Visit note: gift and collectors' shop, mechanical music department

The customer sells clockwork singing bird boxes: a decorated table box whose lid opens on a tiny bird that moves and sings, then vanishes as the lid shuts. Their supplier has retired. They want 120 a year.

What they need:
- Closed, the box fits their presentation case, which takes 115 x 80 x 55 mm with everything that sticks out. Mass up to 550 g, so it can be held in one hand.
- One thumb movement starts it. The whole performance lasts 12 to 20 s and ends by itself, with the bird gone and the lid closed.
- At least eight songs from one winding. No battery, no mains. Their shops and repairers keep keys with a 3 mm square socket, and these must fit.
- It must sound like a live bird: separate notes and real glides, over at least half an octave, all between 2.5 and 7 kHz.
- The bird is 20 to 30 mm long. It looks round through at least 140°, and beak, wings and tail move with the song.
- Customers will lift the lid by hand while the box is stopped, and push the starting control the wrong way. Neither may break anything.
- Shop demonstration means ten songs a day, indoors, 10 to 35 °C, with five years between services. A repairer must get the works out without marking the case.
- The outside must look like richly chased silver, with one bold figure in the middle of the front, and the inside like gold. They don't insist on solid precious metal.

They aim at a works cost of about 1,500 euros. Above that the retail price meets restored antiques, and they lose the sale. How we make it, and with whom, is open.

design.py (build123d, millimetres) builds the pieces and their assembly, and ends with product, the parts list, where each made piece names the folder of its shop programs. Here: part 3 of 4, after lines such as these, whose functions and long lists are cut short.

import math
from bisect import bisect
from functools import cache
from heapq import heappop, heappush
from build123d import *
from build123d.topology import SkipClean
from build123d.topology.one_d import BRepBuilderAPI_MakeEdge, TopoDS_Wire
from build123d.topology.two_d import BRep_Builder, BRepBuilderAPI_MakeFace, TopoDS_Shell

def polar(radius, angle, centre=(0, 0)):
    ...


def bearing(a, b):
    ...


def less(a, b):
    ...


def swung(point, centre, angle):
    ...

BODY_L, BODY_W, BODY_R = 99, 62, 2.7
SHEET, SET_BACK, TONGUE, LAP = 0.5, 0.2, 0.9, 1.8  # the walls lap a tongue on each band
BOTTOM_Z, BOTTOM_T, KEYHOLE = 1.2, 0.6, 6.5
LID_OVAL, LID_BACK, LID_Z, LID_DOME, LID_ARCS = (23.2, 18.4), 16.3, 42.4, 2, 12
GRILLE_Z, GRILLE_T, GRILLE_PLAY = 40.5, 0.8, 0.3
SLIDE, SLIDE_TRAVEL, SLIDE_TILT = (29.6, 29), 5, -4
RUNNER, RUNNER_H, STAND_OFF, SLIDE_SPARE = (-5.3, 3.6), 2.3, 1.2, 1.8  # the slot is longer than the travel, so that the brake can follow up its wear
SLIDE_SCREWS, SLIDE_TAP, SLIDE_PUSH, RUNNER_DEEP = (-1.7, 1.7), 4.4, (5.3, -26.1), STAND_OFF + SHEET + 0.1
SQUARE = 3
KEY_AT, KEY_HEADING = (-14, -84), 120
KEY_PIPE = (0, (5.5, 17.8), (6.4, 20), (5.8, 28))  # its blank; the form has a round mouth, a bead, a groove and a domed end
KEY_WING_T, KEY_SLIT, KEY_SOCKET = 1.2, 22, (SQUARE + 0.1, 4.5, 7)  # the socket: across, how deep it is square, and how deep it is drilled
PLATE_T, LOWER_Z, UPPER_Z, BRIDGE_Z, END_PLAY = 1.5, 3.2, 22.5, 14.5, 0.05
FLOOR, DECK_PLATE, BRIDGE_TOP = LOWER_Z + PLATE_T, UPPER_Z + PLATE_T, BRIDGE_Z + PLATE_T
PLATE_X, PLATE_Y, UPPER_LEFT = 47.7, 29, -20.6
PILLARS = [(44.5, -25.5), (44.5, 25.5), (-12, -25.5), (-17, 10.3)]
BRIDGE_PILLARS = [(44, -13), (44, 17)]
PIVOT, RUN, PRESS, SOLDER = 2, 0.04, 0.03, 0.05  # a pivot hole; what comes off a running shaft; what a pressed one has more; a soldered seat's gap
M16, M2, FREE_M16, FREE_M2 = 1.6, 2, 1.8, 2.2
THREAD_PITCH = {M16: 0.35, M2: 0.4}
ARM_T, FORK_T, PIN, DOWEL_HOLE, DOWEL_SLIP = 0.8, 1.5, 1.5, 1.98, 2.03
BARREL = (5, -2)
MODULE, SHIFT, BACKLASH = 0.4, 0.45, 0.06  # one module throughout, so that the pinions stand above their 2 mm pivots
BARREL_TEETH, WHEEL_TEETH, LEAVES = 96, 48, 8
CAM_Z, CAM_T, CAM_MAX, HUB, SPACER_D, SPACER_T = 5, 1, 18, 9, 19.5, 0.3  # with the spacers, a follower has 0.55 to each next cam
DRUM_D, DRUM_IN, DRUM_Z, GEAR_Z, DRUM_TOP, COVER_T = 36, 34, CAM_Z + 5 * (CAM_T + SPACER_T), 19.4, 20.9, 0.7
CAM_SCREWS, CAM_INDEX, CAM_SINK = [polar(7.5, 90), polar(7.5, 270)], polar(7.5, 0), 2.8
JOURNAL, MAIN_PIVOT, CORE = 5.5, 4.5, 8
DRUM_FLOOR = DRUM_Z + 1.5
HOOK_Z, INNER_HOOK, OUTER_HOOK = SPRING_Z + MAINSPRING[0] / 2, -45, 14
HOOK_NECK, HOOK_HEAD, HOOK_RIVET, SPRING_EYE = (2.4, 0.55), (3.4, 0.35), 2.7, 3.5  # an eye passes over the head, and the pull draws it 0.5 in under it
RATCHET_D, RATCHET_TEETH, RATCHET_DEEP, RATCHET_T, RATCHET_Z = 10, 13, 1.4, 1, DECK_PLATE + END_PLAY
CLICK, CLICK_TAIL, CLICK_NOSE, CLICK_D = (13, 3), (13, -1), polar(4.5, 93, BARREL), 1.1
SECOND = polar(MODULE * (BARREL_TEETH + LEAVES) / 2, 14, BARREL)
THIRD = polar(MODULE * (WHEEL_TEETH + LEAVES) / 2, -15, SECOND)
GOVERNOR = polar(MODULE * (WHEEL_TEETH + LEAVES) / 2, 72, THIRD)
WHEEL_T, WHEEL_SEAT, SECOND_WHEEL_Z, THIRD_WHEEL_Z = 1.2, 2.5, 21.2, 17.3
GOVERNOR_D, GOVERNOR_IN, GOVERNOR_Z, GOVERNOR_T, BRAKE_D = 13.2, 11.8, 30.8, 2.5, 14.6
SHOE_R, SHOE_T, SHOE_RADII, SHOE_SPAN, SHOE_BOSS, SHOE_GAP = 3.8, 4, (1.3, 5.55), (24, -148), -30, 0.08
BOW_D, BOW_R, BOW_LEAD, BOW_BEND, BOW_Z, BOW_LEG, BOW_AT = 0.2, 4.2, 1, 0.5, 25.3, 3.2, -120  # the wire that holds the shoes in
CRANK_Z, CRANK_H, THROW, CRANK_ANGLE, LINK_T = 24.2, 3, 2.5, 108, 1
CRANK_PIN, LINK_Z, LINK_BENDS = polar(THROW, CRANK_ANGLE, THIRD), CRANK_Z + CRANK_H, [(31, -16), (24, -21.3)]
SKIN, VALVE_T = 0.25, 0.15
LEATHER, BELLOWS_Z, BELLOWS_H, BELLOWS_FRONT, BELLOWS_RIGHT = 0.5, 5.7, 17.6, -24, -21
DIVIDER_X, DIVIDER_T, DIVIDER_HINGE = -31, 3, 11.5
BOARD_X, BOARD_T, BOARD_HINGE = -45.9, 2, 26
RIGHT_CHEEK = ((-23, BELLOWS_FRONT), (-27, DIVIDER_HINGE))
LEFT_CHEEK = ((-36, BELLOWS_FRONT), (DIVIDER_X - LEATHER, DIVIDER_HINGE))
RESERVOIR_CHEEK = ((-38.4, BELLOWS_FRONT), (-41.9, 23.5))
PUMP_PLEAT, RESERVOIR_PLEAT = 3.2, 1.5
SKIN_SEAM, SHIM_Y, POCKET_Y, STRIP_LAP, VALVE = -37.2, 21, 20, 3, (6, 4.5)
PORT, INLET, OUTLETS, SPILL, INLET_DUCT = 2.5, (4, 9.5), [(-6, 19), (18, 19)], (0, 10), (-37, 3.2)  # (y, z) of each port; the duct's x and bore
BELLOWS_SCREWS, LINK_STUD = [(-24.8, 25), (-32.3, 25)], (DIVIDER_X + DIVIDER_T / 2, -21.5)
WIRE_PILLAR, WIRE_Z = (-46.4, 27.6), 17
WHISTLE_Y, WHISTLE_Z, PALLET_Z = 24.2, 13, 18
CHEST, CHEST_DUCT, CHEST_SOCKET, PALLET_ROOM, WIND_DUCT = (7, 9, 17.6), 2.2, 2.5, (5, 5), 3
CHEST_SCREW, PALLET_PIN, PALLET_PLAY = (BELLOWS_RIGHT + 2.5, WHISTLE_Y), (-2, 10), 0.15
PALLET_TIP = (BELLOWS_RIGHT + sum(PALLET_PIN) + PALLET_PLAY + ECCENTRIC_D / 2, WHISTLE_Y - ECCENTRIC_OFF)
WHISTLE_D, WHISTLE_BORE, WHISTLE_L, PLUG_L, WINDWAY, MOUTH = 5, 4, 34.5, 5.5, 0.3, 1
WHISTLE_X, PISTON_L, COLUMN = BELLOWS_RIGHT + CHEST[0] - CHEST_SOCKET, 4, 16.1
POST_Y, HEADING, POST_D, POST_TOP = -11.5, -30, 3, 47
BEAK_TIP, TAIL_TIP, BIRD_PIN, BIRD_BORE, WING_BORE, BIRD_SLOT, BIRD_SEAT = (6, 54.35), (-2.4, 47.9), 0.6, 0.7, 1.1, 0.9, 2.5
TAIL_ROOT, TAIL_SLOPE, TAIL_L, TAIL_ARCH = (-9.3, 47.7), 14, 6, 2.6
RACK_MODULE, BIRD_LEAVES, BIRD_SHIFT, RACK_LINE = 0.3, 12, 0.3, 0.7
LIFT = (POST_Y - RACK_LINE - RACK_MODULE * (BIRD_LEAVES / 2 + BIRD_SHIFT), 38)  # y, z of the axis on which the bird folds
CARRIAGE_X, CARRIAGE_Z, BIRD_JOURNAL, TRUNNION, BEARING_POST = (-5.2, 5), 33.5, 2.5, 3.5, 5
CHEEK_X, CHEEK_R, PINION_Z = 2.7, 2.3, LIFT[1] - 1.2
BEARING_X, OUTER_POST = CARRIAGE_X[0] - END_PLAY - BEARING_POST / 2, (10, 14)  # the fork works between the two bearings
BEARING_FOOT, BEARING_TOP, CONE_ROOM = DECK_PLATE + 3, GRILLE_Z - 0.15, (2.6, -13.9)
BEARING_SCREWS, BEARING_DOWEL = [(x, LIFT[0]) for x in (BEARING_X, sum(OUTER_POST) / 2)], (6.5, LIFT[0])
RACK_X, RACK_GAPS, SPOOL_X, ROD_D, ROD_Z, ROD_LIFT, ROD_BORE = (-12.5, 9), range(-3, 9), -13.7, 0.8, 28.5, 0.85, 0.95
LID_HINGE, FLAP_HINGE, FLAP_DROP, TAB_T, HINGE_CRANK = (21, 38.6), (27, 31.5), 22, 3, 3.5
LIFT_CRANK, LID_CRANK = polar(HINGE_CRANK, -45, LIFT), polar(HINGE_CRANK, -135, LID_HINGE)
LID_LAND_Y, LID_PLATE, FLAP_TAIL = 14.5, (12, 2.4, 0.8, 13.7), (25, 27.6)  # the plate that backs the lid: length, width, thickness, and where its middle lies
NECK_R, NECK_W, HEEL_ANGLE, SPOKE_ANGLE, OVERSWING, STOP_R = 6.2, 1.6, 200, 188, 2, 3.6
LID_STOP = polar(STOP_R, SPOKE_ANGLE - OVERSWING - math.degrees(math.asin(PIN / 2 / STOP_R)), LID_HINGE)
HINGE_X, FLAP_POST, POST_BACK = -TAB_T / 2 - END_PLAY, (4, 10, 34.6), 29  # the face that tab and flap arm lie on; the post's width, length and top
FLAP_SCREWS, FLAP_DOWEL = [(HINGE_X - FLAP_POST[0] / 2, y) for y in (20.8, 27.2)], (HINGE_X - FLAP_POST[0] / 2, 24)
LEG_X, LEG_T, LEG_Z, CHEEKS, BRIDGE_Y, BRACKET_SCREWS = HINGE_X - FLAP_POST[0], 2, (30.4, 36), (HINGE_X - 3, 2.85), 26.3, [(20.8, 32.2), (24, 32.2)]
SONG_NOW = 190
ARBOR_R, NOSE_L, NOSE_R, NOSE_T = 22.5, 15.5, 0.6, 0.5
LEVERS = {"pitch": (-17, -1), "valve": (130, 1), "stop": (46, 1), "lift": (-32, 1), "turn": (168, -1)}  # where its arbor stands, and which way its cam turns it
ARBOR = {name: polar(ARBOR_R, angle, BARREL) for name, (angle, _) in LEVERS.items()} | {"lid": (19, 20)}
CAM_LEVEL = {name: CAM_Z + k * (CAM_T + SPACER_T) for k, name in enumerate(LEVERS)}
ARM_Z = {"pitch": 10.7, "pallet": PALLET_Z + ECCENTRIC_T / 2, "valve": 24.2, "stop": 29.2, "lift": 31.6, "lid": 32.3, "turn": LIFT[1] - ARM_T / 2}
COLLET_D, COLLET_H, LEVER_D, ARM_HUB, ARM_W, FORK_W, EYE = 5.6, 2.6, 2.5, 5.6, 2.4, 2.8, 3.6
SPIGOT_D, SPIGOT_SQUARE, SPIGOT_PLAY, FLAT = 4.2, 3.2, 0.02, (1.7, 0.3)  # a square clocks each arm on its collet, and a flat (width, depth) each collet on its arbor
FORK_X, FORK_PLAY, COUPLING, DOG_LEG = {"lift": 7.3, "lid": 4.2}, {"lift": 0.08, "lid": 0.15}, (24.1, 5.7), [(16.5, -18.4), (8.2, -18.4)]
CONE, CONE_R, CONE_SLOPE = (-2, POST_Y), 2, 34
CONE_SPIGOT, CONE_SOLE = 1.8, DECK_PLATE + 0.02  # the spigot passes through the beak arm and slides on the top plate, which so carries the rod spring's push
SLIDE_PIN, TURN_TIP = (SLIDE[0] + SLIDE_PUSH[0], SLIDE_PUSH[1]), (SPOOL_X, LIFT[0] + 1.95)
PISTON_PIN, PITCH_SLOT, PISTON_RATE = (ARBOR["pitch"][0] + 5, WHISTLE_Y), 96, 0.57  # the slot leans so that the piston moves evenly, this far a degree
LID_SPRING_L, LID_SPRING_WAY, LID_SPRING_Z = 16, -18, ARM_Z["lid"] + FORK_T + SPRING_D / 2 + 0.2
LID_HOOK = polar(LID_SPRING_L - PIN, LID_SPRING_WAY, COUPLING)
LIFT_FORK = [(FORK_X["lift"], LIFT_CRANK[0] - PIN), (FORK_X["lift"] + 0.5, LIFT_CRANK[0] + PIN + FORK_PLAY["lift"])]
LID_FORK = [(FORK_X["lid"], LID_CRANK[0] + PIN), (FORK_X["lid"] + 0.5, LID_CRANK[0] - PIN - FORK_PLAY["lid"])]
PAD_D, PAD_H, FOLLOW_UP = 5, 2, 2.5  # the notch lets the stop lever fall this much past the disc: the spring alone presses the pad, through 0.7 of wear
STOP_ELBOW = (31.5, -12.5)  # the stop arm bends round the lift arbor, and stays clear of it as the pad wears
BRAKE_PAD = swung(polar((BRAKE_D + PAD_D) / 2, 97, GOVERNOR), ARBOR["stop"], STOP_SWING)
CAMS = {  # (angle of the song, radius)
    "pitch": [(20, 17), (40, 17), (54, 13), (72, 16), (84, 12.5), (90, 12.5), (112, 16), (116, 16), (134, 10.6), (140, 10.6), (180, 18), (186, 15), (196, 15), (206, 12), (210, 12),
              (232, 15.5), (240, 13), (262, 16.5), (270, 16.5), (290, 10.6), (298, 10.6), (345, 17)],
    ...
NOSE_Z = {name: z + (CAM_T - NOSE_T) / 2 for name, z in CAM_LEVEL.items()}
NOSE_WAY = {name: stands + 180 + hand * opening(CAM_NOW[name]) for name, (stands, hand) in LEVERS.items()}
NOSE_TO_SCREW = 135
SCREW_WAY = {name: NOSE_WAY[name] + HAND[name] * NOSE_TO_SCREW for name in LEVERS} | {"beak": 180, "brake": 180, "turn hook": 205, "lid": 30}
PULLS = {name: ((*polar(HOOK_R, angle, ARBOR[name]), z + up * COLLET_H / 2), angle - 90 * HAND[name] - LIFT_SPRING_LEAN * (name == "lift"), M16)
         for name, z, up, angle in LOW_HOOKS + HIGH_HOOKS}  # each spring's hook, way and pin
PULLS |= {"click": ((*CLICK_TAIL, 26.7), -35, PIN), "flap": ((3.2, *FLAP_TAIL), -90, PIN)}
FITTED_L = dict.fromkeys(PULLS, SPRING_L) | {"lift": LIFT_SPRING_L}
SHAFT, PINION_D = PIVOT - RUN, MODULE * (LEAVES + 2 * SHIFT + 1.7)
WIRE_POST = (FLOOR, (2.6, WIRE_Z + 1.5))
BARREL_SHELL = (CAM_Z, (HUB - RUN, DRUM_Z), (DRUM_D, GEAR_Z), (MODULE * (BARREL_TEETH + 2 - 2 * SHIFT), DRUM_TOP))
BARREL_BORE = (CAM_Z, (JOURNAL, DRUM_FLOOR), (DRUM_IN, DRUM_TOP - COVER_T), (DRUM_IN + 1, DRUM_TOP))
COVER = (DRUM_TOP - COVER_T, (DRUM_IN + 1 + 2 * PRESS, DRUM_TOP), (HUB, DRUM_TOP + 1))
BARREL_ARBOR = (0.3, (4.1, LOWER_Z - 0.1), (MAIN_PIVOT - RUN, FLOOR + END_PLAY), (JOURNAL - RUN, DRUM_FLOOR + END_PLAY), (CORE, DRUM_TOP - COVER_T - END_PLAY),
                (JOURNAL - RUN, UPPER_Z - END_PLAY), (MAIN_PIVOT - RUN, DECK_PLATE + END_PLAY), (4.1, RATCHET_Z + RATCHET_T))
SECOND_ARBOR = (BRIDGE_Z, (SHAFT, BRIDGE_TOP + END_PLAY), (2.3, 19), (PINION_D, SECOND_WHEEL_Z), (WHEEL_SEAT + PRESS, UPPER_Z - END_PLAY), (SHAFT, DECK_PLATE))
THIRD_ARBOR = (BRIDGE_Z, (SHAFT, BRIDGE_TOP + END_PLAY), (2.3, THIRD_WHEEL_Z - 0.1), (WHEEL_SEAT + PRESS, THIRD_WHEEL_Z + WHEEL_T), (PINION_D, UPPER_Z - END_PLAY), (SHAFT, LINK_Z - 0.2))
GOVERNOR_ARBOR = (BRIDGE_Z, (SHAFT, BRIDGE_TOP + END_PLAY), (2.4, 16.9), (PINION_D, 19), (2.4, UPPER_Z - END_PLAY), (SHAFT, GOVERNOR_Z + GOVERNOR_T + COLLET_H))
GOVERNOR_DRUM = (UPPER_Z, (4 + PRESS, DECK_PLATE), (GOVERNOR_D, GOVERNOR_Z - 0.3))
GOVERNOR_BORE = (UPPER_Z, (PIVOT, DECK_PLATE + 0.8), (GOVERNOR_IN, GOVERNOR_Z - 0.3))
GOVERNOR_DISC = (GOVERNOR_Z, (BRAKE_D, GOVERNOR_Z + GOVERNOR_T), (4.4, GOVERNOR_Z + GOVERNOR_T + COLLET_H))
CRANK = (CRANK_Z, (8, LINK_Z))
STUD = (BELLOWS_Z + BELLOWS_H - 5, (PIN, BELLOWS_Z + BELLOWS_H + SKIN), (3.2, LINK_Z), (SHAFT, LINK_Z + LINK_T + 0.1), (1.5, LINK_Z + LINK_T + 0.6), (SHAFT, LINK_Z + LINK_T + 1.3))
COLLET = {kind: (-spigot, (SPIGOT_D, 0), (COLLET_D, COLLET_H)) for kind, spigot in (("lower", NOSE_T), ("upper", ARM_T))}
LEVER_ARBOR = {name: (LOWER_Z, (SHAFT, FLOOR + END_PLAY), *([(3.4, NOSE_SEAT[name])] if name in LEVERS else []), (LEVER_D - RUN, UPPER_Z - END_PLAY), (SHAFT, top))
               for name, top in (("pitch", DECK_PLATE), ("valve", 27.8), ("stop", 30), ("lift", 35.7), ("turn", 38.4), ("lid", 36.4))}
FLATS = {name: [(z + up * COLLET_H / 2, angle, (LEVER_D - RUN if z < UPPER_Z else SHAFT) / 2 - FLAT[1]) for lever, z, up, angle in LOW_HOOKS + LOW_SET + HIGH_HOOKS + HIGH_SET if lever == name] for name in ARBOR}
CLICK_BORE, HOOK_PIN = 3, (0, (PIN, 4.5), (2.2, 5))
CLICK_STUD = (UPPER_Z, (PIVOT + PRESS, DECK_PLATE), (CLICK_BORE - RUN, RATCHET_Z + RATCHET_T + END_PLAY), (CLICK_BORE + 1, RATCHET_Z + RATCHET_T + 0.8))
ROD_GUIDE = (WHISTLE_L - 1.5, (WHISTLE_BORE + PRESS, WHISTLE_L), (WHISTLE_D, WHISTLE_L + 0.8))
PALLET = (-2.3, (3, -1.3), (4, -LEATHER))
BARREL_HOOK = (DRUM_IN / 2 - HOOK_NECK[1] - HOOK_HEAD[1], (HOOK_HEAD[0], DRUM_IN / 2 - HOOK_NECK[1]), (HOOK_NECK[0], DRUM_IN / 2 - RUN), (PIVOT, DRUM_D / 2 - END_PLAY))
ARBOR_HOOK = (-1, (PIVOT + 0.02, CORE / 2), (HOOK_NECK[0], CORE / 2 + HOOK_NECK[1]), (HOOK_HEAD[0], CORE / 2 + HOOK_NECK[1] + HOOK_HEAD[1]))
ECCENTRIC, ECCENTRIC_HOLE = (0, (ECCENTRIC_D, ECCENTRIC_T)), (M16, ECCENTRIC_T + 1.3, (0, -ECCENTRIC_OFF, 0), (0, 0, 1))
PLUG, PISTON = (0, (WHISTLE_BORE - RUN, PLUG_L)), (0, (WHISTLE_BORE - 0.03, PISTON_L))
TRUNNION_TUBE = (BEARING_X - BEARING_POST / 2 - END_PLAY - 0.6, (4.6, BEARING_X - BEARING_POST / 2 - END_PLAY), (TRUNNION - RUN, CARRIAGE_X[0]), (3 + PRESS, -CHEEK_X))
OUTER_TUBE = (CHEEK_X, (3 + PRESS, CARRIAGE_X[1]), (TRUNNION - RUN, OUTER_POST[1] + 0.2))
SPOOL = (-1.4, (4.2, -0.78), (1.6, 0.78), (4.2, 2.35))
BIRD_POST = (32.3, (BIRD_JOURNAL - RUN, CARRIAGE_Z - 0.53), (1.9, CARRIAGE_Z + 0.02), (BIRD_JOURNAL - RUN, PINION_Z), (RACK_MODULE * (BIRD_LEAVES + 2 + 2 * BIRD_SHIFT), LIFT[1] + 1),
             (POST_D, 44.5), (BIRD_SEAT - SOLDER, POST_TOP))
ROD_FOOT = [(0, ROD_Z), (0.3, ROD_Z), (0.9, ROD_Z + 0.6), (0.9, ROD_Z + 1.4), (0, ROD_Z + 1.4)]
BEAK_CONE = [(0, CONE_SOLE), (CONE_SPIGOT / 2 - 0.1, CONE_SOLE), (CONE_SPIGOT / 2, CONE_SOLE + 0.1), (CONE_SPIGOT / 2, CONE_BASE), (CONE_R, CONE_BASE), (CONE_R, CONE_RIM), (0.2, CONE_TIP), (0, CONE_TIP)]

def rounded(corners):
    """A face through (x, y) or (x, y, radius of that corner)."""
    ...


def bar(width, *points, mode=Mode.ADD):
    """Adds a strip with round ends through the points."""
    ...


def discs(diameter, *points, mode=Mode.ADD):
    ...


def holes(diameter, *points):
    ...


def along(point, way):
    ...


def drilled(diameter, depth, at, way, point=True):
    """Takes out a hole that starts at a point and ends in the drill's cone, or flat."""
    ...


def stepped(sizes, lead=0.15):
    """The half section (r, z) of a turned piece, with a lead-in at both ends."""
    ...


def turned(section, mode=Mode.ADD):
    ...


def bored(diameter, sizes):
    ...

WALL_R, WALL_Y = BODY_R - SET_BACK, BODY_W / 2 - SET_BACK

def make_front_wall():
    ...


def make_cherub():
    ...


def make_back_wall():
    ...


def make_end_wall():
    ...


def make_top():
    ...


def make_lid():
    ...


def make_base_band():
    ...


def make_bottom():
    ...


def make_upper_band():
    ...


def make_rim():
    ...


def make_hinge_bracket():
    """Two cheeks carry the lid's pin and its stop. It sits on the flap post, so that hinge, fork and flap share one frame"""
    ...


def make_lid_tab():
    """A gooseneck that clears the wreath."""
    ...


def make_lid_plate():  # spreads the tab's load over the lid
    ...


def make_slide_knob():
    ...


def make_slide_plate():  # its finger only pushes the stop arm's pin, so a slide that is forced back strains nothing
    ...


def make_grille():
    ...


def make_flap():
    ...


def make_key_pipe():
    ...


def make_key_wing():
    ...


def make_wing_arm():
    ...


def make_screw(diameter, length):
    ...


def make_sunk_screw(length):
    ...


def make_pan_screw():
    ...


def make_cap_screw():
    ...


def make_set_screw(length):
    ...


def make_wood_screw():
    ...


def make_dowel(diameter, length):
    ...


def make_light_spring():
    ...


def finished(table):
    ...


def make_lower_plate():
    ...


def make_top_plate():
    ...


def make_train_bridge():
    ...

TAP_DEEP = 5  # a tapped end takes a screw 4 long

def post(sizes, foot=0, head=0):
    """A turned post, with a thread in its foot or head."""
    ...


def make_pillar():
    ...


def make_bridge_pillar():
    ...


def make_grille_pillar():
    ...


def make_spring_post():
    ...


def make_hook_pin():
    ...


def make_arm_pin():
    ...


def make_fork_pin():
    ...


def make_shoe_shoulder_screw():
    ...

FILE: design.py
# ---- Motor and train
def toothed(teeth, module, shift, tip):
    """The face of an involute wheel with a gap on +x."""
    pitch, rake = module * teeth / 2, math.radians(20)
    base, root = pitch * math.cos(rake), pitch + module * (shift - 1.25)
    involute = lambda r: math.tan(a := math.acos(min(base / r, 1))) - a
    thick = module * (math.pi / 2 + 2 * shift * math.tan(rake)) - BACKLASH / 2
    half = lambda r: math.degrees(thick / 2 / pitch + involute(pitch) - involute(r))
    low, edges = max(root, base), []
    for middle in (360 * (k + 0.5) / teeth for k in range(teeth)):
        for side in (-1, 1):
            edges.append(Edge.make_three_point_arc(*(polar(r, middle + side * half(r)) for r in (low, (2 * low + tip) / 3, tip))))
            if low > root:
                edges.append(Edge.make_line(*(polar(r, middle + side * half(low)) for r in (root, low))))
        edges.append(Edge.make_three_point_arc(*(polar(tip, middle + side * half(tip)) for side in (-1, 0, 1))))
        edges.append(Edge.make_three_point_arc(polar(root, middle + half(low)), polar(root, middle + 180 / teeth), polar(root, middle + 360 / teeth - half(low))))
    face = Face(Wire(edges))
    return face if face.normal_at().Z > 0 else -face


def hobbed(teeth, module, shift, sizes, step):
    """Cuts teeth into one step of a turned blank."""
    start, (diameter, end) = sizes[step - 1] if step == 1 else sizes[step - 1][1], sizes[step]
    with BuildSketch(Plane.XY.offset(start)) as gaps:
        Circle(diameter / 2 + 1)
        add(toothed(teeth, module, shift, diameter / 2 + 0.01), mode=Mode.SUBTRACT)
    extrude(gaps.sketch, end - start, mode=Mode.SUBTRACT)


WHEEL = (0, (MODULE * (WHEEL_TEETH + 2 - 2 * SHIFT), WHEEL_T))
GEARS = {"barrel": (BARREL_TEETH, MODULE, -SHIFT, BARREL_SHELL, 3), "wheel": (WHEEL_TEETH, MODULE, -SHIFT, WHEEL, 1), "bird": (BIRD_LEAVES, RACK_MODULE, BIRD_SHIFT, BIRD_POST, 4),
         "second": (LEAVES, MODULE, SHIFT, SECOND_ARBOR, 3), "third": (LEAVES, MODULE, SHIFT, THIRD_ARBOR, 4), "governor": (LEAVES, MODULE, SHIFT, GOVERNOR_ARBOR, 3)}


def meshed(angle, teeth, centre, other):
    """The angle of a pinion at the other centre whose leaves stand in the gaps of a wheel at this angle."""
    line = bearing(centre, other)
    return line + 180 - (180 - (line - angle) * teeth) / LEAVES


SECOND_ANGLE = meshed(0, BARREL_TEETH, BARREL, SECOND)
THIRD_ANGLE = meshed(SECOND_ANGLE, WHEEL_TEETH, SECOND, THIRD)
GOVERNOR_ANGLE = meshed(THIRD_ANGLE, WHEEL_TEETH, THIRD, GOVERNOR)
HOOK_HOLE = (PIVOT, 2.5, (*polar(DRUM_D / 2, OUTER_HOOK), HOOK_Z), (*polar(-1, OUTER_HOOK), 0))
ARBOR_HOLE, RATCHET_SQUARE = (PIVOT, CORE + 1, (*polar(CORE / 2, INNER_HOOK), HOOK_Z), (*polar(-1, INNER_HOOK), 0)), SQUARE - 0.05


def make_barrel():
    with BuildPart() as barrel:
        turned(stepped(BARREL_SHELL, 0))
        turned(stepped(BARREL_BORE, 0), Mode.SUBTRACT)
        with BuildSketch(Plane.XY.offset(DRUM_Z)):
            discs(M16, *CAM_SCREWS)
            discs(DOWEL_HOLE, CAM_INDEX)
        extrude(amount=DRUM_FLOOR - DRUM_Z + 1, mode=Mode.SUBTRACT)
        drilled(*HOOK_HOLE)
        with Locations(along(*HOOK_HOLE[2:])):
            Cone(HOOK_RIVET / 2, 0, HOOK_RIVET / 2, align=(Align.CENTER, Align.CENTER, Align.MIN), mode=Mode.SUBTRACT)
        hobbed(*GEARS["barrel"])
    return barrel.part


def ring(sizes, bore, lead=0.15):
    with BuildPart() as piece:
        turned(stepped(sizes, lead))
        bored(bore, sizes)
    return piece.part


def make_barrel_cover():
    return ring(COVER, JOURNAL)


def make_barrel_hook():
    """It goes in from inside, and is riveted flush into the drum's countersink."""
    *head, (shank, end), _ = stepped(BARREL_HOOK, 0)
    sunk = DRUM_D / 2 - (HOOK_RIVET - PIVOT) / 2
    with BuildPart() as hook:
        turned([*head, (shank, sunk), (shank + end - sunk, end), (0, end)])
    return hook.part


def make_arbor_hook():
    return post(ARBOR_HOOK)


def make_barrel_arbor():
    with BuildPart() as arbor:
        turned(stepped(BARREL_ARBOR))
        for start, end in ((BARREL_ARBOR[0], BARREL_ARBOR[1][1]), (BARREL_ARBOR[-2][1], BARREL_ARBOR[-1][1])):
            with BuildSketch(Plane.XY.offset(start)):
                Circle(CORE)
                Rectangle(SQUARE, SQUARE, mode=Mode.SUBTRACT)
            extrude(amount=end - start, mode=Mode.SUBTRACT)
        drilled(*ARBOR_HOLE)
    return arbor.part


def ratchet_outline():
    root, tip, step = RATCHET_D / 2 - RATCHET_DEEP, RATCHET_D / 2, 360 / RATCHET_TEETH
    return rounded([corner for k in range(RATCHET_TEETH) for corner in ((*polar(root, 102 + step * k), 0.52), polar(tip, 99.5 + step * k), polar(tip, 101.5 + step * k))])


def make_ratchet():
    with BuildPart() as ratchet:
        with BuildSketch():
            add(ratchet_outline())
            Rectangle(RATCHET_SQUARE, RATCHET_SQUARE, mode=Mode.SUBTRACT)
        extrude(amount=RATCHET_T)
    return ratchet.part


CLICK_HOLES = [("grind", CLICK_BORE, [(0, 0)]), ("drill", PIN + SOLDER, [less(CLICK_TAIL, CLICK)])]


def make_click():
    nose, tail = less(CLICK_NOSE, CLICK), less(CLICK_TAIL, CLICK)
    with BuildPart() as click:
        with BuildSketch():
            add(rounded([(0, 1.9), (-5, 2, 6), polar(CLICK_D / 2, 140, nose), polar(CLICK_D / 2, 320, nose), (-5.5, 0.4, 3), (0, -1.2)]))
            discs(CLICK_D, nose)
            discs(CLICK_BORE + 2, (0, 0))
            bar(3, (0, 0), tail)
            finished(CLICK_HOLES)
        extrude(amount=RATCHET_T)
    return click.part


def make_click_stud():
    return post(CLICK_STUD)


def cam_outline(name):
    """Dwells are arcs about the axis; the song runs clockwise round the cam."""
    (stands, hand), rows = LEVERS[name], CAMS[name]
    nose = lambda r: stands - hand * math.degrees(math.acos((ARBOR_R ** 2 + (r + NOSE_R) ** 2 - NOSE_L ** 2) / (2 * ARBOR_R * (r + NOSE_R))))
    spot = lambda angle, r: polar(r, nose(r) - angle + SONG_NOW)
    pairs = zip(rows, rows[1:] + [(rows[0][0] + 360, rows[0][1])])
    return Face(Wire([Edge.make_three_point_arc(spot(*b), spot((a[0] + b[0]) / 2, (a[1] + b[1]) / 2), spot(*a)) for a, b in pairs][::-1]))


CAM_HOLES = [("ream", HUB, [(0, 0)]), ("drill", FREE_M16, CAM_SCREWS), ("drill", PIVOT + SOLDER, [CAM_INDEX])]


def cam(name):
    with BuildPart() as piece:
        with BuildSketch():
            add(cam_outline(name))
            finished(CAM_HOLES)
        extrude(amount=CAM_T)
        if CAM_LEVEL[name] == CAM_Z:
            with Locations(*CAM_SCREWS):
                Cone(CAM_SINK / 2, 0, CAM_SINK / 2, align=(Align.CENTER, Align.CENTER, Align.MIN), mode=Mode.SUBTRACT)
    return piece.part


def make_cam_spacer():
    with BuildPart() as spacer:
        with BuildSketch():
            Circle(SPACER_D / 2)
            holes(HUB + 0.2, (0, 0))
            holes(PIVOT + 0.3, *CAM_SCREWS, CAM_INDEX)
        extrude(amount=SPACER_T)
    return spacer.part


def make_pitch_cam():
    return cam("pitch")


def make_valve_cam():
    return cam("valve")


def make_stop_cam():
    return cam("stop")


def make_lift_cam():
    return cam("lift")


def make_turn_cam():
    return cam("turn")


def pinion(name):
    with BuildPart() as arbor:
        turned(stepped(GEARS[name][3]))
        hobbed(*GEARS[name])
    return arbor.part


def make_second_pinion():
    return pinion("second")


def make_third_pinion():
    return pinion("third")


def make_governor_pinion():
    return pinion("governor")


def make_wheel():
    with BuildPart() as wheel:
        turned(stepped(WHEEL, 0))
        bored(WHEEL_SEAT, WHEEL)
        hobbed(*GEARS["wheel"])
    return wheel.part


def make_governor_drum():
    with BuildPart() as drum:
        turned(stepped(GOVERNOR_DRUM))
        turned(stepped(GOVERNOR_BORE, 0), Mode.SUBTRACT)
    return drum.part


SHOE_PIVOTS, GOVERNOR_SET_Z = [(SHOE_R, 0), (-SHOE_R, 0)], GOVERNOR_Z + GOVERNOR_T + COLLET_H / 2
DISC_HOLES = [*((M16, GOVERNOR_T + 1.3, (*p, GOVERNOR_Z), (0, 0, 1)) for p in SHOE_PIVOTS), (M16, 2.8, (0, GOVERNOR_DISC[2][0] / 2, GOVERNOR_SET_Z), (0, -1, 0))]
CRANK_HOLES = [(M16, CRANK_H + 1.3, (THROW, 0, LINK_Z), (0, 0, -1)), (M16, 4.5, (-CRANK[1][0] / 2, 0, CRANK_Z + CRANK_H / 2), (1, 0, 0))]


def make_governor_disc():
    with BuildPart() as disc:
        add(ring(GOVERNOR_DISC, PIVOT))
        for hole in DISC_HOLES:
            drilled(*hole)
    return disc.part


BOW_SKEW, BOW_HOLE = math.degrees(math.atan2(BOW_LEAD, BOW_R)), 0.4
SHOE_HOLE = (BOW_HOLE, 2.2, (*polar(math.hypot(BOW_R, BOW_LEAD) + (BOW_HOLE - BOW_D) / 2, BOW_AT), 0), (0, 0, 1))


def make_governor_shoe():
    """The bow holds it off the drum up to 1560 rpm. The pair takes up the full spring's surplus at 1890 rpm, so the song lasts 13.7 to 16.6 s."""
    with BuildPart() as shoe:
        with BuildSketch():
            add(rounded([(0, 0), *(polar(9, angle) for angle in (SHOE_SPAN[0], sum(SHOE_SPAN) / 2, SHOE_SPAN[1]))]))
            Circle(SHOE_RADII[1], mode=Mode.INTERSECT)
            discs(3, polar(GOVERNOR_IN / 2 - SHOE_GAP - 1.5, SHOE_BOSS))
            discs(3.3, SHOE_PIVOTS[0])
            holes(2 * SHOE_RADII[0], (0, 0))
            holes(PIVOT, SHOE_PIVOTS[0])
        extrude(amount=SHOE_T)
        drilled(*SHOE_HOLE)
    return shoe.part


def make_governor_spring():
    """A bow under the shoes, with a leg up into each. Free, it is bent further: it pulls them in with 0.11 N where they reach the drum."""
    ends = [(Vector(*polar(BOW_R, angle)), Vector(*polar(1, angle + 90 * side))) for angle, side in ((BOW_SKEW, -1), (180 - BOW_SKEW, 1))]
    with BuildPart() as bow:
        with BuildLine() as path:
            ThreePointArc(ends[0][0], (0, BOW_R), ends[1][0])
            for end, way in ends:
                knee = end + way * BOW_LEAD
                FilletPolyline(end, knee, knee + Vector(0, 0, BOW_LEG), radius=BOW_BEND)
        with BuildSketch(Plane(path.wire() @ 0, z_dir=path.wire() % 0)):
            Circle(BOW_D / 2)
        sweep(path=path.wire())
    return bow.part


def make_crank():
    with BuildPart() as crank:
        add(ring(CRANK, PIVOT))
        for hole in CRANK_HOLES:
            drilled(*hole)
    return crank.part


LINK_HOLES = [("ream", PIVOT, [CRANK_PIN, LINK_STUD])]


def make_link():
    with BuildPart() as link:
        with BuildSketch():
            bar(3, CRANK_PIN, *LINK_BENDS, LINK_STUD)
            discs(EYE, CRANK_PIN, LINK_STUD)
            finished(LINK_HOLES)
        extrude(amount=LINK_T)
    return link.part


def make_link_stud():
    return post(STUD)


# ---- Bellows and whistle
HINGE_FACE, BOARD_FACE = LEFT_CHEEK[1][0], BOARD_X + BOARD_T

BLOCK = [(BELLOWS_RIGHT, BELLOWS_FRONT), (BELLOWS_RIGHT, PLATE_Y), (BOARD_FACE + LEATHER, PLATE_Y), (BOARD_FACE + LEATHER, BOARD_HINGE), *RESERVOIR_CHEEK[::-1], *LEFT_CHEEK,
         (HINGE_FACE, POCKET_Y, 2), (RIGHT_CHEEK[1][0], POCKET_Y, 2), *RIGHT_CHEEK[::-1]]
BLOCK_HOLES = [  # diameter, depth, start, way, and whether it ends in the drill's point
    (PORT, BELLOWS_RIGHT - INLET_DUCT[0], (BELLOWS_RIGHT, *INLET), (-1, 0, 0), True), (INLET_DUCT[1], PLATE_Y - INLET[0], (INLET_DUCT[0], PLATE_Y, INLET[1]), (0, -1, 0), True),
    (PORT, 9, (RESERVOIR_CHEEK[1][0], *OUTLETS[0]), (1, 0, 0), True), (PORT, 11.5, (RESERVOIR_CHEEK[1][0], *OUTLETS[1]), (1, 0, 0), True),
    (WIND_DUCT, 23, (BELLOWS_RIGHT, WHISTLE_Y, PALLET_Z), (-1, 0, 0), True), (*PALLET_ROOM, (BELLOWS_RIGHT, WHISTLE_Y, PALLET_Z), (-1, 0, 0), False),
    *((1.4, 6.5, (*at, BELLOWS_Z), (0, 0, 1), True) for at in BELLOWS_SCREWS)]


def on_cheek(cheek, y):
    (x0, y0), (x1, y1) = cheek
    return (x0 + (x1 - x0) * (y - y0) / (y1 - y0), y)


def make_bellows_block():
    with BuildPart() as block:
        extrude(Pos(0, 0, BELLOWS_Z) * rounded(BLOCK), BELLOWS_H)
        for hole in BLOCK_HOLES:
            drilled(*hole)
    return block.part


def make_bellows_foot():
    with BuildPart() as foot:
        with BuildSketch():
            add(rounded([(SKIN_SEAM + 0.2, SHIM_Y + 0.2), (BELLOWS_RIGHT, SHIM_Y + 0.2), (BELLOWS_RIGHT, PLATE_Y), (SKIN_SEAM + 0.2, PLATE_Y)]))
            holes(FREE_M2, *BELLOWS_SCREWS)
        extrude(amount=BELLOWS_Z - FLOOR)
    return foot.part


def panel(length):
    """Adds a rectangle as high as the bellows, from their front."""
    with Locations((BELLOWS_FRONT, BELLOWS_Z)):
        Rectangle(length, BELLOWS_H, align=Align.MIN)


STUD_HOLE = (PIN + SOLDER, 5.2, (LINK_STUD[1], BELLOWS_Z + BELLOWS_H, DIVIDER_T / 2), (0, -1, 0))


def make_divider():
    with BuildPart() as divider:
        with BuildSketch():
            panel(DIVIDER_HINGE - BELLOWS_FRONT)
        extrude(amount=DIVIDER_T)
        drilled(*STUD_HOLE)
    return divider.part


def make_reservoir_board():
    with BuildPart() as board:
        with BuildSketch():
            panel(BOARD_HINGE - BELLOWS_FRONT)
            holes(PORT, SPILL)
        extrude(amount=BOARD_T)
    return board.part


def leather(length, width, thickness):
    with BuildPart() as patch:
        with BuildSketch():
            Rectangle(length, width)
        extrude(amount=thickness)
    return patch.part


def make_hinge_strip():
    return leather(2 * STRIP_LAP, BELLOWS_H, LEATHER)


def make_valve_flap():
    return leather(*VALVE, VALVE_T)


PUMP_SKIN = (SKIN_SEAM, BELLOWS_RIGHT, SHIM_Y, PUMP_PLEAT, [(LEFT_CHEEK[0][0], DIVIDER_X, (DIVIDER_X - LEATHER / 2, DIVIDER_HINGE)), (DIVIDER_X + DIVIDER_T, RIGHT_CHEEK[0][0], (RIGHT_CHEEK[1][0] - LEATHER, DIVIDER_HINGE))])
RESERVOIR_SKIN = (BOARD_X, SKIN_SEAM, BOARD_HINGE + 0.2, RESERVOIR_PLEAT, [(BOARD_FACE, RESERVOIR_CHEEK[0][0], (BOARD_FACE + 1, RESERVOIR_CHEEK[1][1]))])


def pad(left, right, back, pleat, chambers, more=0):
    """The form of a skin: it wraps top, front and bottom, with a pleat into each chamber."""
    front, low, high = BELLOWS_FRONT - more, BELLOWS_Z - more, BELLOWS_Z + BELLOWS_H + more
    with BuildPart() as form:
        with Locations((left, front, low)):
            Box(right - left, back - front, high - low, align=Align.MIN)
        for a, b, apex in chambers:
            extrude(Pos(0, 0, low) * rounded([(a, front), (b, front), ((a + b) / 2, front + pleat)]), high - low, mode=Mode.SUBTRACT)
            for z, inward in ((low, pleat), (high, -pleat)):
                mouth = Wire.make_polygon([(a, front, z), (b, front, z), ((a + b) / 2, front, z + inward)])
                add(Solid.make_loft([mouth, Vertex(*apex, z)], ruled=True), mode=Mode.SUBTRACT)
    return form.part


def skin(sizes, *pierce):
    with BuildPart() as piece:
        add(pad(*sizes, SKIN))
        add(pad(*sizes), mode=Mode.SUBTRACT)
        for at in pierce:
            drilled(PIN + SOLDER, 2, (*at, BELLOWS_Z + BELLOWS_H + SKIN), (0, 0, -1))
    return piece.part


def make_pump_skin():
    return skin(PUMP_SKIN, LINK_STUD)


def make_reservoir_skin():
    return skin(RESERVOIR_SKIN)


WIRE_D, WIRE_HEADING, WIRE_PATH = 0.5, 250, (2.9, 22, 2, 26)  # the straight in the post, the bend and its radius, the free leg
WIRE_HOLE = (WIRE_D + SOLDER, 3, (-WIRE_POST[1][0] / 2, 0, WIRE_Z), (1, 0, 0))


def make_wire_post():
    with BuildPart() as piece:
        add(post(WIRE_POST, M16))
        drilled(*WIRE_HOLE)
    return piece.part


def bent_wire(diameter, first, angle, radius, second):
    """Wire that runs along x from the origin, and bends toward y."""
    with BuildPart() as wire:
        with BuildLine() as path:
            Line((0, 0), (first, 0))
            bend = JernArc((first, 0), (1, 0), radius, angle)
            PolarLine(bend @ 1, second, angle)
        with BuildSketch(Plane.YZ):
            Circle(diameter / 2)
        sweep(path=path.wire())
    return wire.part


def make_reservoir_spring():
    """Free, it is bent further: it bows against the full reservoir and presses it with 0.9 N, for 650 Pa."""
    return bent_wire(WIRE_D, *WIRE_PATH)


CHEST_THREAD = (M2, 4, (*CHEST_SCREW, FLOOR), (0, 0, 1))  # its screw, set in shellac, also plugs the upright duct
CHEST_HOLES = [(M2 - THREAD_PITCH[M2], 12.3, *CHEST_THREAD[2:]), (CHEST_DUCT, 3.2, (BELLOWS_RIGHT, WHISTLE_Y, PALLET_Z), (1, 0, 0)),
               *((diameter, depth, (BELLOWS_RIGHT + CHEST[0], WHISTLE_Y, z), (-1, 0, 0)) for diameter, depth, z in ((1.1, 4, PALLET_Z), (WHISTLE_BORE, 4.3, WHISTLE_Z), (WHISTLE_D + 0.1, CHEST_SOCKET, WHISTLE_Z)))]


def make_wind_chest():
    with BuildPart() as chest:
        with Locations((BELLOWS_RIGHT, WHISTLE_Y, FLOOR)):
            Box(*CHEST, align=(Align.MIN, Align.CENTER, Align.MIN))
        for hole in (CHEST_THREAD, *CHEST_HOLES):
            drilled(*hole)
    return chest.part


def make_pallet():
    return ring(PALLET, 1 + SOLDER)


def make_pallet_leather():
    with BuildPart() as facing:
        with BuildSketch():
            Circle(PALLET[-1][0] / 2)
            holes(1, (0, 0))
        extrude(amount=LEATHER)
    return facing.part


MOUTH_CUT = [(WHISTLE_BORE / 2 - WINDWAY - 0.05, PLUG_L), (WHISTLE_BORE / 2 - WINDWAY - 0.05, PLUG_L + MOUTH), (WHISTLE_D / 2 + 0.1, PLUG_L + MOUTH + 0.95), (WHISTLE_D / 2 + 0.1, PLUG_L)]  # its lip is bevelled at 45 degrees


def make_whistle_tube():
    with BuildPart() as tube:
        add(ring((0, (WHISTLE_D, WHISTLE_L)), WHISTLE_BORE, 0))
        extrude(Plane.XZ * rounded(MOUTH_CUT), WHISTLE_D, both=True, mode=Mode.SUBTRACT)
    return tube.part


def make_whistle_plug():
    with BuildPart() as plug:
        turned(stepped(PLUG, 0))
        with Locations((WHISTLE_BORE / 2 - WINDWAY, 0, 0)):
            Box(1, WHISTLE_BORE, PLUG_L, align=(Align.MIN, Align.CENTER, Align.MIN), mode=Mode.SUBTRACT)
    return plug.part


PISTON_X, ROD_SEAT, PISTON_WIRE, ROD_BEND = WHISTLE_X + PLUG_L + COLUMN, 2.5, 1, 1.5
ROD_THROUGH = 1  # the rod's leg stands this far through the pitch arm, so that the slot's ends keep it from turning out
PISTON_PATH = (PISTON_PIN[0] - PISTON_X - PISTON_L + ROD_SEAT - ROD_BEND, 90, ROD_BEND, WHISTLE_Z - ARM_Z["pitch"] + ROD_THROUGH - ROD_BEND)
GUIDE_BORE, GUIDE_VENT = PISTON_WIRE + SOLDER, (0.7, 2.9, (1.25, 0, ROD_GUIDE[0]), (0, 0, 1))


def make_piston():
    with BuildPart() as piston:
        turned(stepped(PISTON))
        drilled(PISTON_WIRE + SOLDER, ROD_SEAT, (0, 0, PISTON_L), (0, 0, -1))
    return piston.part


def make_piston_rod():
    return bent_wire(PISTON_WIRE, *PISTON_PATH)


def make_rod_guide():
    """It takes the slot's side push next to where it acts, so that the piston does not cock."""
    with BuildPart() as guide:
        add(ring(ROD_GUIDE, GUIDE_BORE))
        drilled(*GUIDE_VENT)
    return guide.part


def make_pallet_eccentric():
    with BuildPart() as eccentric:
        turned(stepped(ECCENTRIC))
        drilled(*ECCENTRIC_HOLE)
    return eccentric.part


# ---- Levers. Each arm is soldered on the square of a collet, whose screw bears on a flat of its arbor.
def lever_arbor(name):
    with BuildPart() as arbor:
        turned(stepped(LEVER_ARBOR[name]))
        for z, angle, floor in FLATS[name]:
            with Locations(Rot(0, 0, angle) * Pos(floor, 0, z)):
                Box(1, LEVER_D, FLAT[0], align=(Align.MIN, Align.CENTER, Align.CENTER), mode=Mode.SUBTRACT)
    return arbor.part


def make_pitch_arbor():
    return lever_arbor("pitch")


def make_valve_arbor():
    return lever_arbor("valve")


def make_stop_arbor():
    return lever_arbor("stop")


def make_lift_arbor():
    return lever_arbor("lift")


def make_turn_arbor():
    return lever_arbor("turn")


def make_lid_arbor():
    return lever_arbor("lid")


COLLET_SCREW = (M16, COLLET_D / 2 + 0.4, (COLLET_D / 2, 0, COLLET_H / 2), (-1, 0, 0))


def collet(kind, bore):
    with BuildPart() as piece:
        add(ring(COLLET[kind], bore, 0.1))
        with BuildSketch():
            Circle(COLLET_D / 2)
            Rectangle(SPIGOT_SQUARE, SPIGOT_SQUARE, mode=Mode.SUBTRACT)
        extrude(amount=COLLET[kind][0], mode=Mode.SUBTRACT)
        drilled(*COLLET_SCREW)
    return piece.part


def make_lower_collet():
    return collet("lower", LEVER_D)


def make_upper_collet():
    return collet("upper", PIVOT)


def hub(screw_way):
    discs(ARM_HUB, (0, 0))
    Rectangle(SPIGOT_SQUARE + SPIGOT_PLAY, SPIGOT_SQUARE + SPIGOT_PLAY, rotation=screw_way, mode=Mode.SUBTRACT)


def taper(a, wide, b, narrow):
    """Adds a strip between two discs of different size."""
    lean = math.degrees(math.acos((wide - narrow) / 2 / math.dist(a, b)))
    add(rounded([polar(d / 2, bearing(a, b) + side * lean, at) for at, d, side in ((a, wide, 1), (a, wide, -1), (b, narrow, -1), (b, narrow, 1))]))
    discs(wide, a)
    discs(narrow, b)


def make_cam_follower():
    elbow = (NOSE_L - 0.9, 7)
    with BuildPart() as arm:
        with BuildSketch():
            bar(ARM_W, (0, 0), (8, 5), elbow)
            taper(elbow, ARM_W, (NOSE_L, 0), 2 * NOSE_R)
            hub(NOSE_TO_SCREW)
        extrude(amount=NOSE_T)
    return arm.part


def eye(name, point):
    """A place, seen from a lever's arbor."""
    return less(point, ARBOR[name])


ARM_HOLES = {"pallet": [("drill", FREE_M16, [eye("valve", PALLET_TIP)])], "stop": [("drill", PIN + SOLDER, [eye("stop", p) for p in (SLIDE_PIN, BRAKE_PAD)])],
             "lift": [("ream", PIVOT, [eye("lift", p) for p in (*LIFT_FORK, COUPLING)])], "lid": [("ream", PIVOT, [eye("lid", p) for p in (*LID_FORK, LID_HOOK)])]}


def eyes(name):
    for _, _, points in ARM_HOLES[name]:
        discs(EYE, *points)
    finished(ARM_HOLES[name])


def make_pitch_arm():
    ends = [polar(run, PITCH_SLOT, eye("pitch", PISTON_PIN)) for run in (-0.6, 1.7)]
    with BuildPart() as arm:
        with BuildSketch():
            bar(ARM_W, (0, 0), ends[0])
            bar(PISTON_WIRE + 2, *ends)
            bar(PISTON_WIRE + 0.1, *ends, mode=Mode.SUBTRACT)
            hub(SCREW_WAY["pitch"])
        extrude(amount=ARM_T)
    return arm.part


def make_pallet_arm():
    with BuildPart() as arm:
        with BuildSketch():
            bar(ARM_W, (0, 0), eye("valve", PALLET_TIP))
            eyes("pallet")
            hub(SCREW_WAY["valve"])
        extrude(amount=ARM_T)
    return arm.part


def make_beak_arm():
    path = [eye("valve", p) for p in (ARBOR["valve"], (-3.2, 4), (-3.2, -6), CONE)]
    with BuildPart() as arm:
        with BuildSketch():
            bar(ARM_W, *path)
            discs(3.8, path[-1])
            holes(CONE_SPIGOT + SOLDER, path[-1])
            hub(SCREW_WAY["beak"])
        extrude(amount=ARM_T)
    return arm.part


def make_beak_cone():
    with BuildPart() as cone:
        turned(BEAK_CONE)
    return cone.part


def make_stop_arm():
    with BuildPart() as arm:
        with BuildSketch():
            bar(ARM_W, eye("stop", SLIDE_PIN), eye("stop", STOP_ELBOW), (0, 0), eye("stop", BRAKE_PAD))
            eyes("stop")
            hub(SCREW_WAY["brake"])
        extrude(amount=ARM_T)
    return arm.part


def make_brake_pad():
    with BuildPart() as brake:
        with BuildSketch():
            Circle(PAD_D / 2)
            holes(PIN + SOLDER, (0, 0))
        extrude(amount=PAD_H)
    return brake.part


def make_lift_arm():
    """It reaches round the outer bearing."""
    with BuildPart() as arm:
        with BuildSketch():
            bar(FORK_W, *(eye("lift", p) for p in (COUPLING, ARBOR["lift"], *DOG_LEG, *LIFT_FORK)))
            eyes("lift")
            hub(SCREW_WAY["lift"])
        extrude(amount=FORK_T)
    return arm.part


def make_lid_arm():
    """A spring holds its finger on the lift arm's end, and pulls the lid shut with 3 N mm; a hand that lifts the lid only stretches the spring."""
    end = eye("lid", COUPLING)
    finger = polar(math.hypot(*end) + 1, bearing((0, 0), end) + math.degrees(math.asin((EYE + FORK_W) / 2 / math.hypot(*end))))
    with BuildPart() as arm:
        with BuildSketch():
            bar(FORK_W, *(eye("lid", p) for p in LID_FORK[::-1]), (0, 0), finger, eye("lid", LID_HOOK))
            eyes("lid")
            hub(SCREW_WAY["lid"])
        extrude(amount=FORK_T)
    return arm.part


def make_turn_arm():
    tip = eye("turn", TURN_TIP)
    neck = polar(math.hypot(*tip) - 1.6, bearing((0, 0), tip))
    with BuildPart() as arm:
        with BuildSketch():
            taper((0, 0), 3.6, neck, 1)
            bar(1, neck, tip)
            discs(1.45, tip)
            hub(SCREW_WAY["turn"])
        extrude(amount=ARM_T)
    return arm.part


# ---- Carriage, bird post and flap
BEARING_LEFT, BEARING_FRONT = BEARING_X - BEARING_POST / 2, LIFT[0] - BEARING_POST / 2
BEARING_SIDE = [(BEARING_LEFT, DECK_PLATE), (OUTER_POST[1], DECK_PLATE), (OUTER_POST[1], BEARING_TOP), (OUTER_POST[0], BEARING_TOP), (OUTER_POST[0], BEARING_FOOT, 2),
                (BEARING_LEFT + BEARING_POST, BEARING_FOOT, 2), (BEARING_LEFT + BEARING_POST, BEARING_TOP), (BEARING_LEFT, BEARING_TOP)]
CONE_POCKET = [(BEARING_LEFT + BEARING_POST, DECK_PLATE - 3), (CONE_ROOM[0], DECK_PLATE - 3), (CONE_ROOM[0], BEARING_FOOT + 5), (BEARING_LEFT + BEARING_POST, BEARING_FOOT + 5)]
BEARING_HOLES = [("ream", TRUNNION, OUTER_POST[1] - BEARING_LEFT + 0.6, (BEARING_LEFT, *LIFT), (1, 0, 0)), ("ream", DOWEL_SLIP, 3.6, (*BEARING_DOWEL, DECK_PLATE), (0, 0, 1)),
                 *(("tap", M16, TAP_DEEP, (*at, DECK_PLATE), (0, 0, 1)) for at in BEARING_SCREWS)]
FLAP_POST_HOLES = [*(("tap", M16, FLAP_POST[0] + 1.3, (HINGE_X, *at), (-1, 0, 0)) for at in (FLAP_HINGE, *BRACKET_SCREWS)), ("ream", DOWEL_SLIP, 3.6, (*FLAP_DOWEL, DECK_PLATE), (0, 0, 1)),
                   *(("tap", M16, TAP_DEEP, (*at, DECK_PLATE), (0, 0, 1)) for at in FLAP_SCREWS)]


def make_bearing_post():
    """One piece with two uprights, whose bores are reamed in line."""
    with BuildPart() as piece:
        with BuildSketch(Plane.XZ.offset(-BEARING_FRONT)):
            add(rounded(BEARING_SIDE))
        extrude(amount=-BEARING_POST)
        with BuildSketch(Plane.XZ.offset(-CONE_ROOM[1])):
            add(rounded(CONE_POCKET))
        extrude(amount=-BEARING_POST, mode=Mode.SUBTRACT)
        for _, *hole in BEARING_HOLES:
            drilled(*hole)
    return piece.part


def make_flap_post():
    with BuildPart() as piece:
        with Locations((HINGE_X, POST_BACK, DECK_PLATE)):
            Box(*FLAP_POST[:2], FLAP_POST[2] - DECK_PLATE, align=(Align.MAX, Align.MAX, Align.MIN))
        for _, *hole in FLAP_POST_HOLES:
            drilled(*hole)
    return piece.part


CRANK_SEAT, TRUNNION_SEAT = 2.4, 3
JOURNAL_HOLE, CRANK_HOLE = (BIRD_JOURNAL, 5, (0, POST_Y, CARRIAGE_Z), (0, 0, 1)), (PIN + SOLDER, CRANK_SEAT, (CARRIAGE_X[1], *LIFT_CRANK), (-1, 0, 0))


def carriage_outline():
    with BuildSketch() as side:
        add(rounded([(LIFT[0] - CHEEK_R, LIFT[1]), (LIFT[0] - CHEEK_R, CARRIAGE_Z), (POST_Y + 2.1, CARRIAGE_Z), (POST_Y + 2.1, PINION_Z - END_PLAY), polar(CHEEK_R, 47, LIFT)]))
        discs(2 * CHEEK_R, LIFT)
    return side.face()


def make_carriage():
    with BuildPart() as carriage:
        with BuildSketch(Plane.YZ.offset(CARRIAGE_X[0])):
            add(carriage_outline())
            holes(TRUNNION_SEAT, LIFT)
        extrude(amount=CARRIAGE_X[1] - CARRIAGE_X[0])
        with Locations((0, LIFT[0], PINION_Z - END_PLAY)):
            Box(2 * CHEEK_X, 20, 10, align=(Align.CENTER, Align.CENTER, Align.MIN), mode=Mode.SUBTRACT)
        drilled(*JOURNAL_HOLE)
        drilled(*CRANK_HOLE)
    return carriage.part


def make_trunnion():
    return ring(TRUNNION_TUBE, PIVOT, 0.1)


def make_outer_trunnion():
    return ring(OUTER_TUBE, PIVOT, 0.1)


def make_rack():
    pitch, root, lean = math.pi * RACK_MODULE, RACK_LINE - 1.25 * RACK_MODULE, math.tan(math.radians(20))
    half = lambda y: pitch / 4 + BACKLASH / 4 + (y - RACK_LINE) * lean
    with BuildPart() as rack:
        with BuildSketch(Plane.YZ.offset(RACK_X[0])):
            Circle(SHAFT / 2)
        extrude(amount=RACK_X[1] - RACK_X[0])
        with BuildSketch():
            for k in RACK_GAPS:
                add(rounded([(k * pitch + side * half(y), y) for side, y in ((-1, root), (1, root), (1, 1.1), (-1, 1.1))]))
        extrude(amount=PIVOT, both=True, mode=Mode.SUBTRACT)
    return rack.part


SPOOL_SEAT = SPOOL_X + SPOOL[-1][1] - RACK_X[0]


def make_rack_spool():
    with BuildPart() as spool:
        turned(stepped(SPOOL))
        drilled(PIVOT, SPOOL_SEAT, (0, 0, SPOOL[-1][1]), (0, 0, -1), False)
    return spool.part


def make_bird_post():
    with BuildPart() as piece:
        add(pinion("bird"))
        bored(ROD_BORE, BIRD_POST)
    return piece.part


FOOT_HOLE = (ROD_D + SOLDER, 0.7, (0, 0, ROD_FOOT[-1][1]), (0, 0, -1))
ROD_ENDS = (ROD_FOOT[-1][1] - FOOT_HOLE[1], POST_TOP + 1)


def make_push_rod():
    with BuildPart() as rod:
        turned(stepped((ROD_ENDS[0], (ROD_D, ROD_ENDS[1])), 0))
    return rod.part


def make_rod_foot():
    with BuildPart() as foot:
        turned(ROD_FOOT)
        drilled(*FOOT_HOLE)
    return foot.part


FLAP_ARM_HOLES = [("ream", PIVOT, [FLAP_HINGE]), ("drill", PIN + SOLDER, [FLAP_TAIL])]


def make_flap_arm():
    """The lid's heel rides down its flank, then round the dwell that holds it down."""
    heel, centre, dwell = polar(NECK_R, HEEL_ANGLE, LID_HINGE), swung(LID_HINGE, FLAP_HINGE, -FLAP_DROP), NECK_R + NECK_W / 2 + 0.02
    down = bearing(heel, centre) - math.degrees(math.acos(-NECK_R / math.dist(heel, centre)))
    crest = polar(1, down - 90, polar(NECK_W / 2 + 0.02, down, heel))
    with BuildPart() as arm:
        with BuildSketch():
            add(rounded([(-5, GRILLE_Z), (-5, 39, 0.5), (2, 38.3, 3), (13, 34, 6), (21, 31, 3), (23.5, 29, 2), FLAP_TAIL, FLAP_HINGE, polar(dwell, down + 25, centre), polar(dwell, down, centre), (*crest, 0.3), (4, 39.6, 2), (0.8, GRILLE_Z)]))
            holes(2 * dwell, centre)
            discs(3.6, FLAP_HINGE)
            discs(3, FLAP_TAIL)
            finished(FLAP_ARM_HOLES)
        extrude(amount=TAB_T)
    return arm.part


# ---- Places
UP, DOWN, RIGHT, LEFT, BACK, FRONT = (0, 0, 1), (0, 0, -1), (1, 0, 0), (-1, 0, 0), (0, 1, 0), (0, -1, 0)
HERE, UPSIDE = Location(), Rot(180, 0, 0)


def at(point, z=0, angle=0):
    return Pos(point[0], point[1], z) * Rot(0, 0, angle)


def level(angle):
    return (*polar(1, angle), 0)


def sideways(x):
    return Plane.YZ.offset(x).location


def follower_at(name):
    return at(ARBOR[name], NOSE_Z[name] + NOSE_T / 2, NOSE_WAY[name]) * (HERE if LEVERS[name][1] > 0 else UPSIDE) * Pos(0, 0, -NOSE_T / 2)


def collet_at(name, z, up, angle):
    return at(ARBOR[name], z, angle) * (HERE if up > 0 else UPSIDE)


def screw_at(row, arbor, length):
    name, z, up, angle = row
    return along((*polar(arbor / 2 - FLAT[1] + length, angle, ARBOR[name]), z + up * COLLET_H / 2), level(angle))


def spring_ends(name):
    hook, way, pin = PULLS[name]
    return [(*polar(run - pin / 2, way, hook), hook[2]) for run in (0, FITTED_L[name])]


def valve_at(cheek, port, side):
    way = bearing(*cheek)
    return Plane((*on_cheek(cheek, port[0] - 1), port[1]), level(way), level(way + 90 * side)).location


def on_bird(x, y, z):
    return (*swung((x, POST_Y + y), (0, POST_Y), HEADING), z)


if __name__ == "__main__":
    bird = at((0, POST_Y), 0, HEADING)
    parting = bird * Plane.XZ.location
    slot_side = parting * Pos(0, 0, -ARM_T / 2)
    tail = bird * Pos(TAIL_ROOT[0], 0, TAIL_ROOT[1]) * Rot(0, -TAIL_SLOPE, 0)
    key = at(KEY_AT, KEY_PIPE[2][0] / 2, KEY_HEADING - 90) * Rot(-90, 0, 0)
    lid = Pos(0, *LID_HINGE) * Rot(-90, 0, 0) * Pos(0, -LID_HINGE[0], LID_Z - LID_HINGE[1])
    whistle = Plane((WHISTLE_X, WHISTLE_Y, WHISTLE_Z), UP, RIGHT).location
    governor = at(GOVERNOR, 0, GOVERNOR_ANGLE)
    slide_y, middle_z, chest_face = SHEET + 0.1 - WALL_Y, BELLOWS_Z + BELLOWS_H / 2, (BELLOWS_RIGHT, WHISTLE_Y, PALLET_Z)
    lid_spring_ends = [(*polar(run - PIN / 2, LID_SPRING_WAY, COUPLING), LID_SPRING_Z) for run in (0, LID_SPRING_L)]
    light_springs = [name for name in PULLS if name not in ("lift", "stop", "flap")]
    end_wall, pillar, bridge_pillar, grille_pillar, spring_post = make_end_wall(), make_pillar(), make_bridge_pillar(), make_grille_pillar(), make_spring_post()
    wheel, shoe, strip, flap_valve, follower, wing_arm = make_wheel(), make_governor_shoe(), make_hinge_strip(), make_valve_flap(), make_cam_follower(), make_wing_arm()
    lower_collet, upper_collet, light_spring, spacer = make_lower_collet(), make_upper_collet(), make_light_spring(), make_cam_spacer()
    shoe_screw, pan_screw, cap_screw, set_screw, wood_screw, sunk_screw = make_shoe_shoulder_screw(), make_pan_screw(), make_cap_screw(), make_set_screw(2), make_wood_screw(), make_sunk_screw(7.8)
    screw = {size: make_screw(*size) for size in ((M16, 2), (M16, 3), (M16, 4), (M16, 5), (M16, 7), (M2, 4))}
    fork_pin, arm_pin, hook_pin, post_dowel, bird_pin = make_fork_pin(), make_arm_pin(), make_hook_pin(), make_dowel(PIVOT, 4), make_dowel(BIRD_PIN, 3)

    assembly = Compound(children=[
        HERE * make_base_band(),  # Base band-1
        Pos(0, 0, BOTTOM_Z) * make_bottom(),  # Bottom-1
        Pos(0, -WALL_Y) * Rot(90, 0, 0) * make_front_wall(),  # Front wall-1
        Pos(0, -WALL_Y) * Rot(90, 0, 0) * make_cherub(),  # Cherub-1
        at((0, WALL_Y), 0, 180) * Rot(90, 0, 0) * make_back_wall(),  # Back wall-1
        *[Rot(0, 0, angle) * Pos(0, SET_BACK - BODY_L / 2) * Rot(90, 0, 0) * end_wall for angle in (90, 270)],  # End wall
        HERE * make_upper_band(),  # Upper band-1
        HERE * make_rim(),  # Rim-1
        HERE * make_top(),  # Top-1
        HERE * make_hinge_bracket(),  # Hinge bracket-1
        *[along((LEG_X - LEG_T, *p), LEFT) * screw[M16, 5] for p in BRACKET_SCREWS],  # Bracket screw
        along((CHEEKS[1] + 0.2, *LID_HINGE), LEFT) * make_dowel(PIVOT, 8),  # Hinge pin-1
        along((CHEEKS[1], *LID_STOP), LEFT) * make_dowel(PIN, 6),  # Stop pin-1
        sideways(-TAB_T / 2) * make_lid_tab(),  # Lid tab-1
        lid * make_lid(),  # Lid-1
        lid * Pos(0, LID_PLATE[3], -LID_PLATE[2]) * make_lid_plate(),  # Lid plate-1
        Pos(SLIDE[0], -WALL_Y - STAND_OFF, SLIDE[1]) * Rot(90, 0, 0) * make_slide_knob(),  # Slide-1
        Pos(SLIDE[0], slide_y, SLIDE[1]) * Rot(90, 0, 0) * make_slide_plate(),  # Slide plate-1
        *[along((SLIDE[0] + u, slide_y + ARM_T, SLIDE[1]), BACK) * cap_screw for u in SLIDE_SCREWS],  # Slide screw
        Pos(0, 0, GRILLE_Z) * make_grille(),  # Grille-1
        Pos(0, 0, GRILLE_Z) * make_flap(),  # Flap-1
        key * make_key_pipe(),  # Key pipe-1
        key * Rot(90, 0, 0) * Pos(0, 0, -KEY_WING_T / 2) * make_key_wing(),  # Key wing-1

        Pos(0, 0, LOWER_Z) * make_lower_plate(),  # Lower plate-1
        Pos(0, 0, UPPER_Z) * make_top_plate(),  # Top plate-1

        Pos(0, 0, BRIDGE_Z) * make_train_bridge(),  # Train bridge-1
        *[at(p) * pillar for p in PILLARS],  # Pillar
        *[at(p) * bridge_pillar for p in BRIDGE_PILLARS],  # Bridge pillar
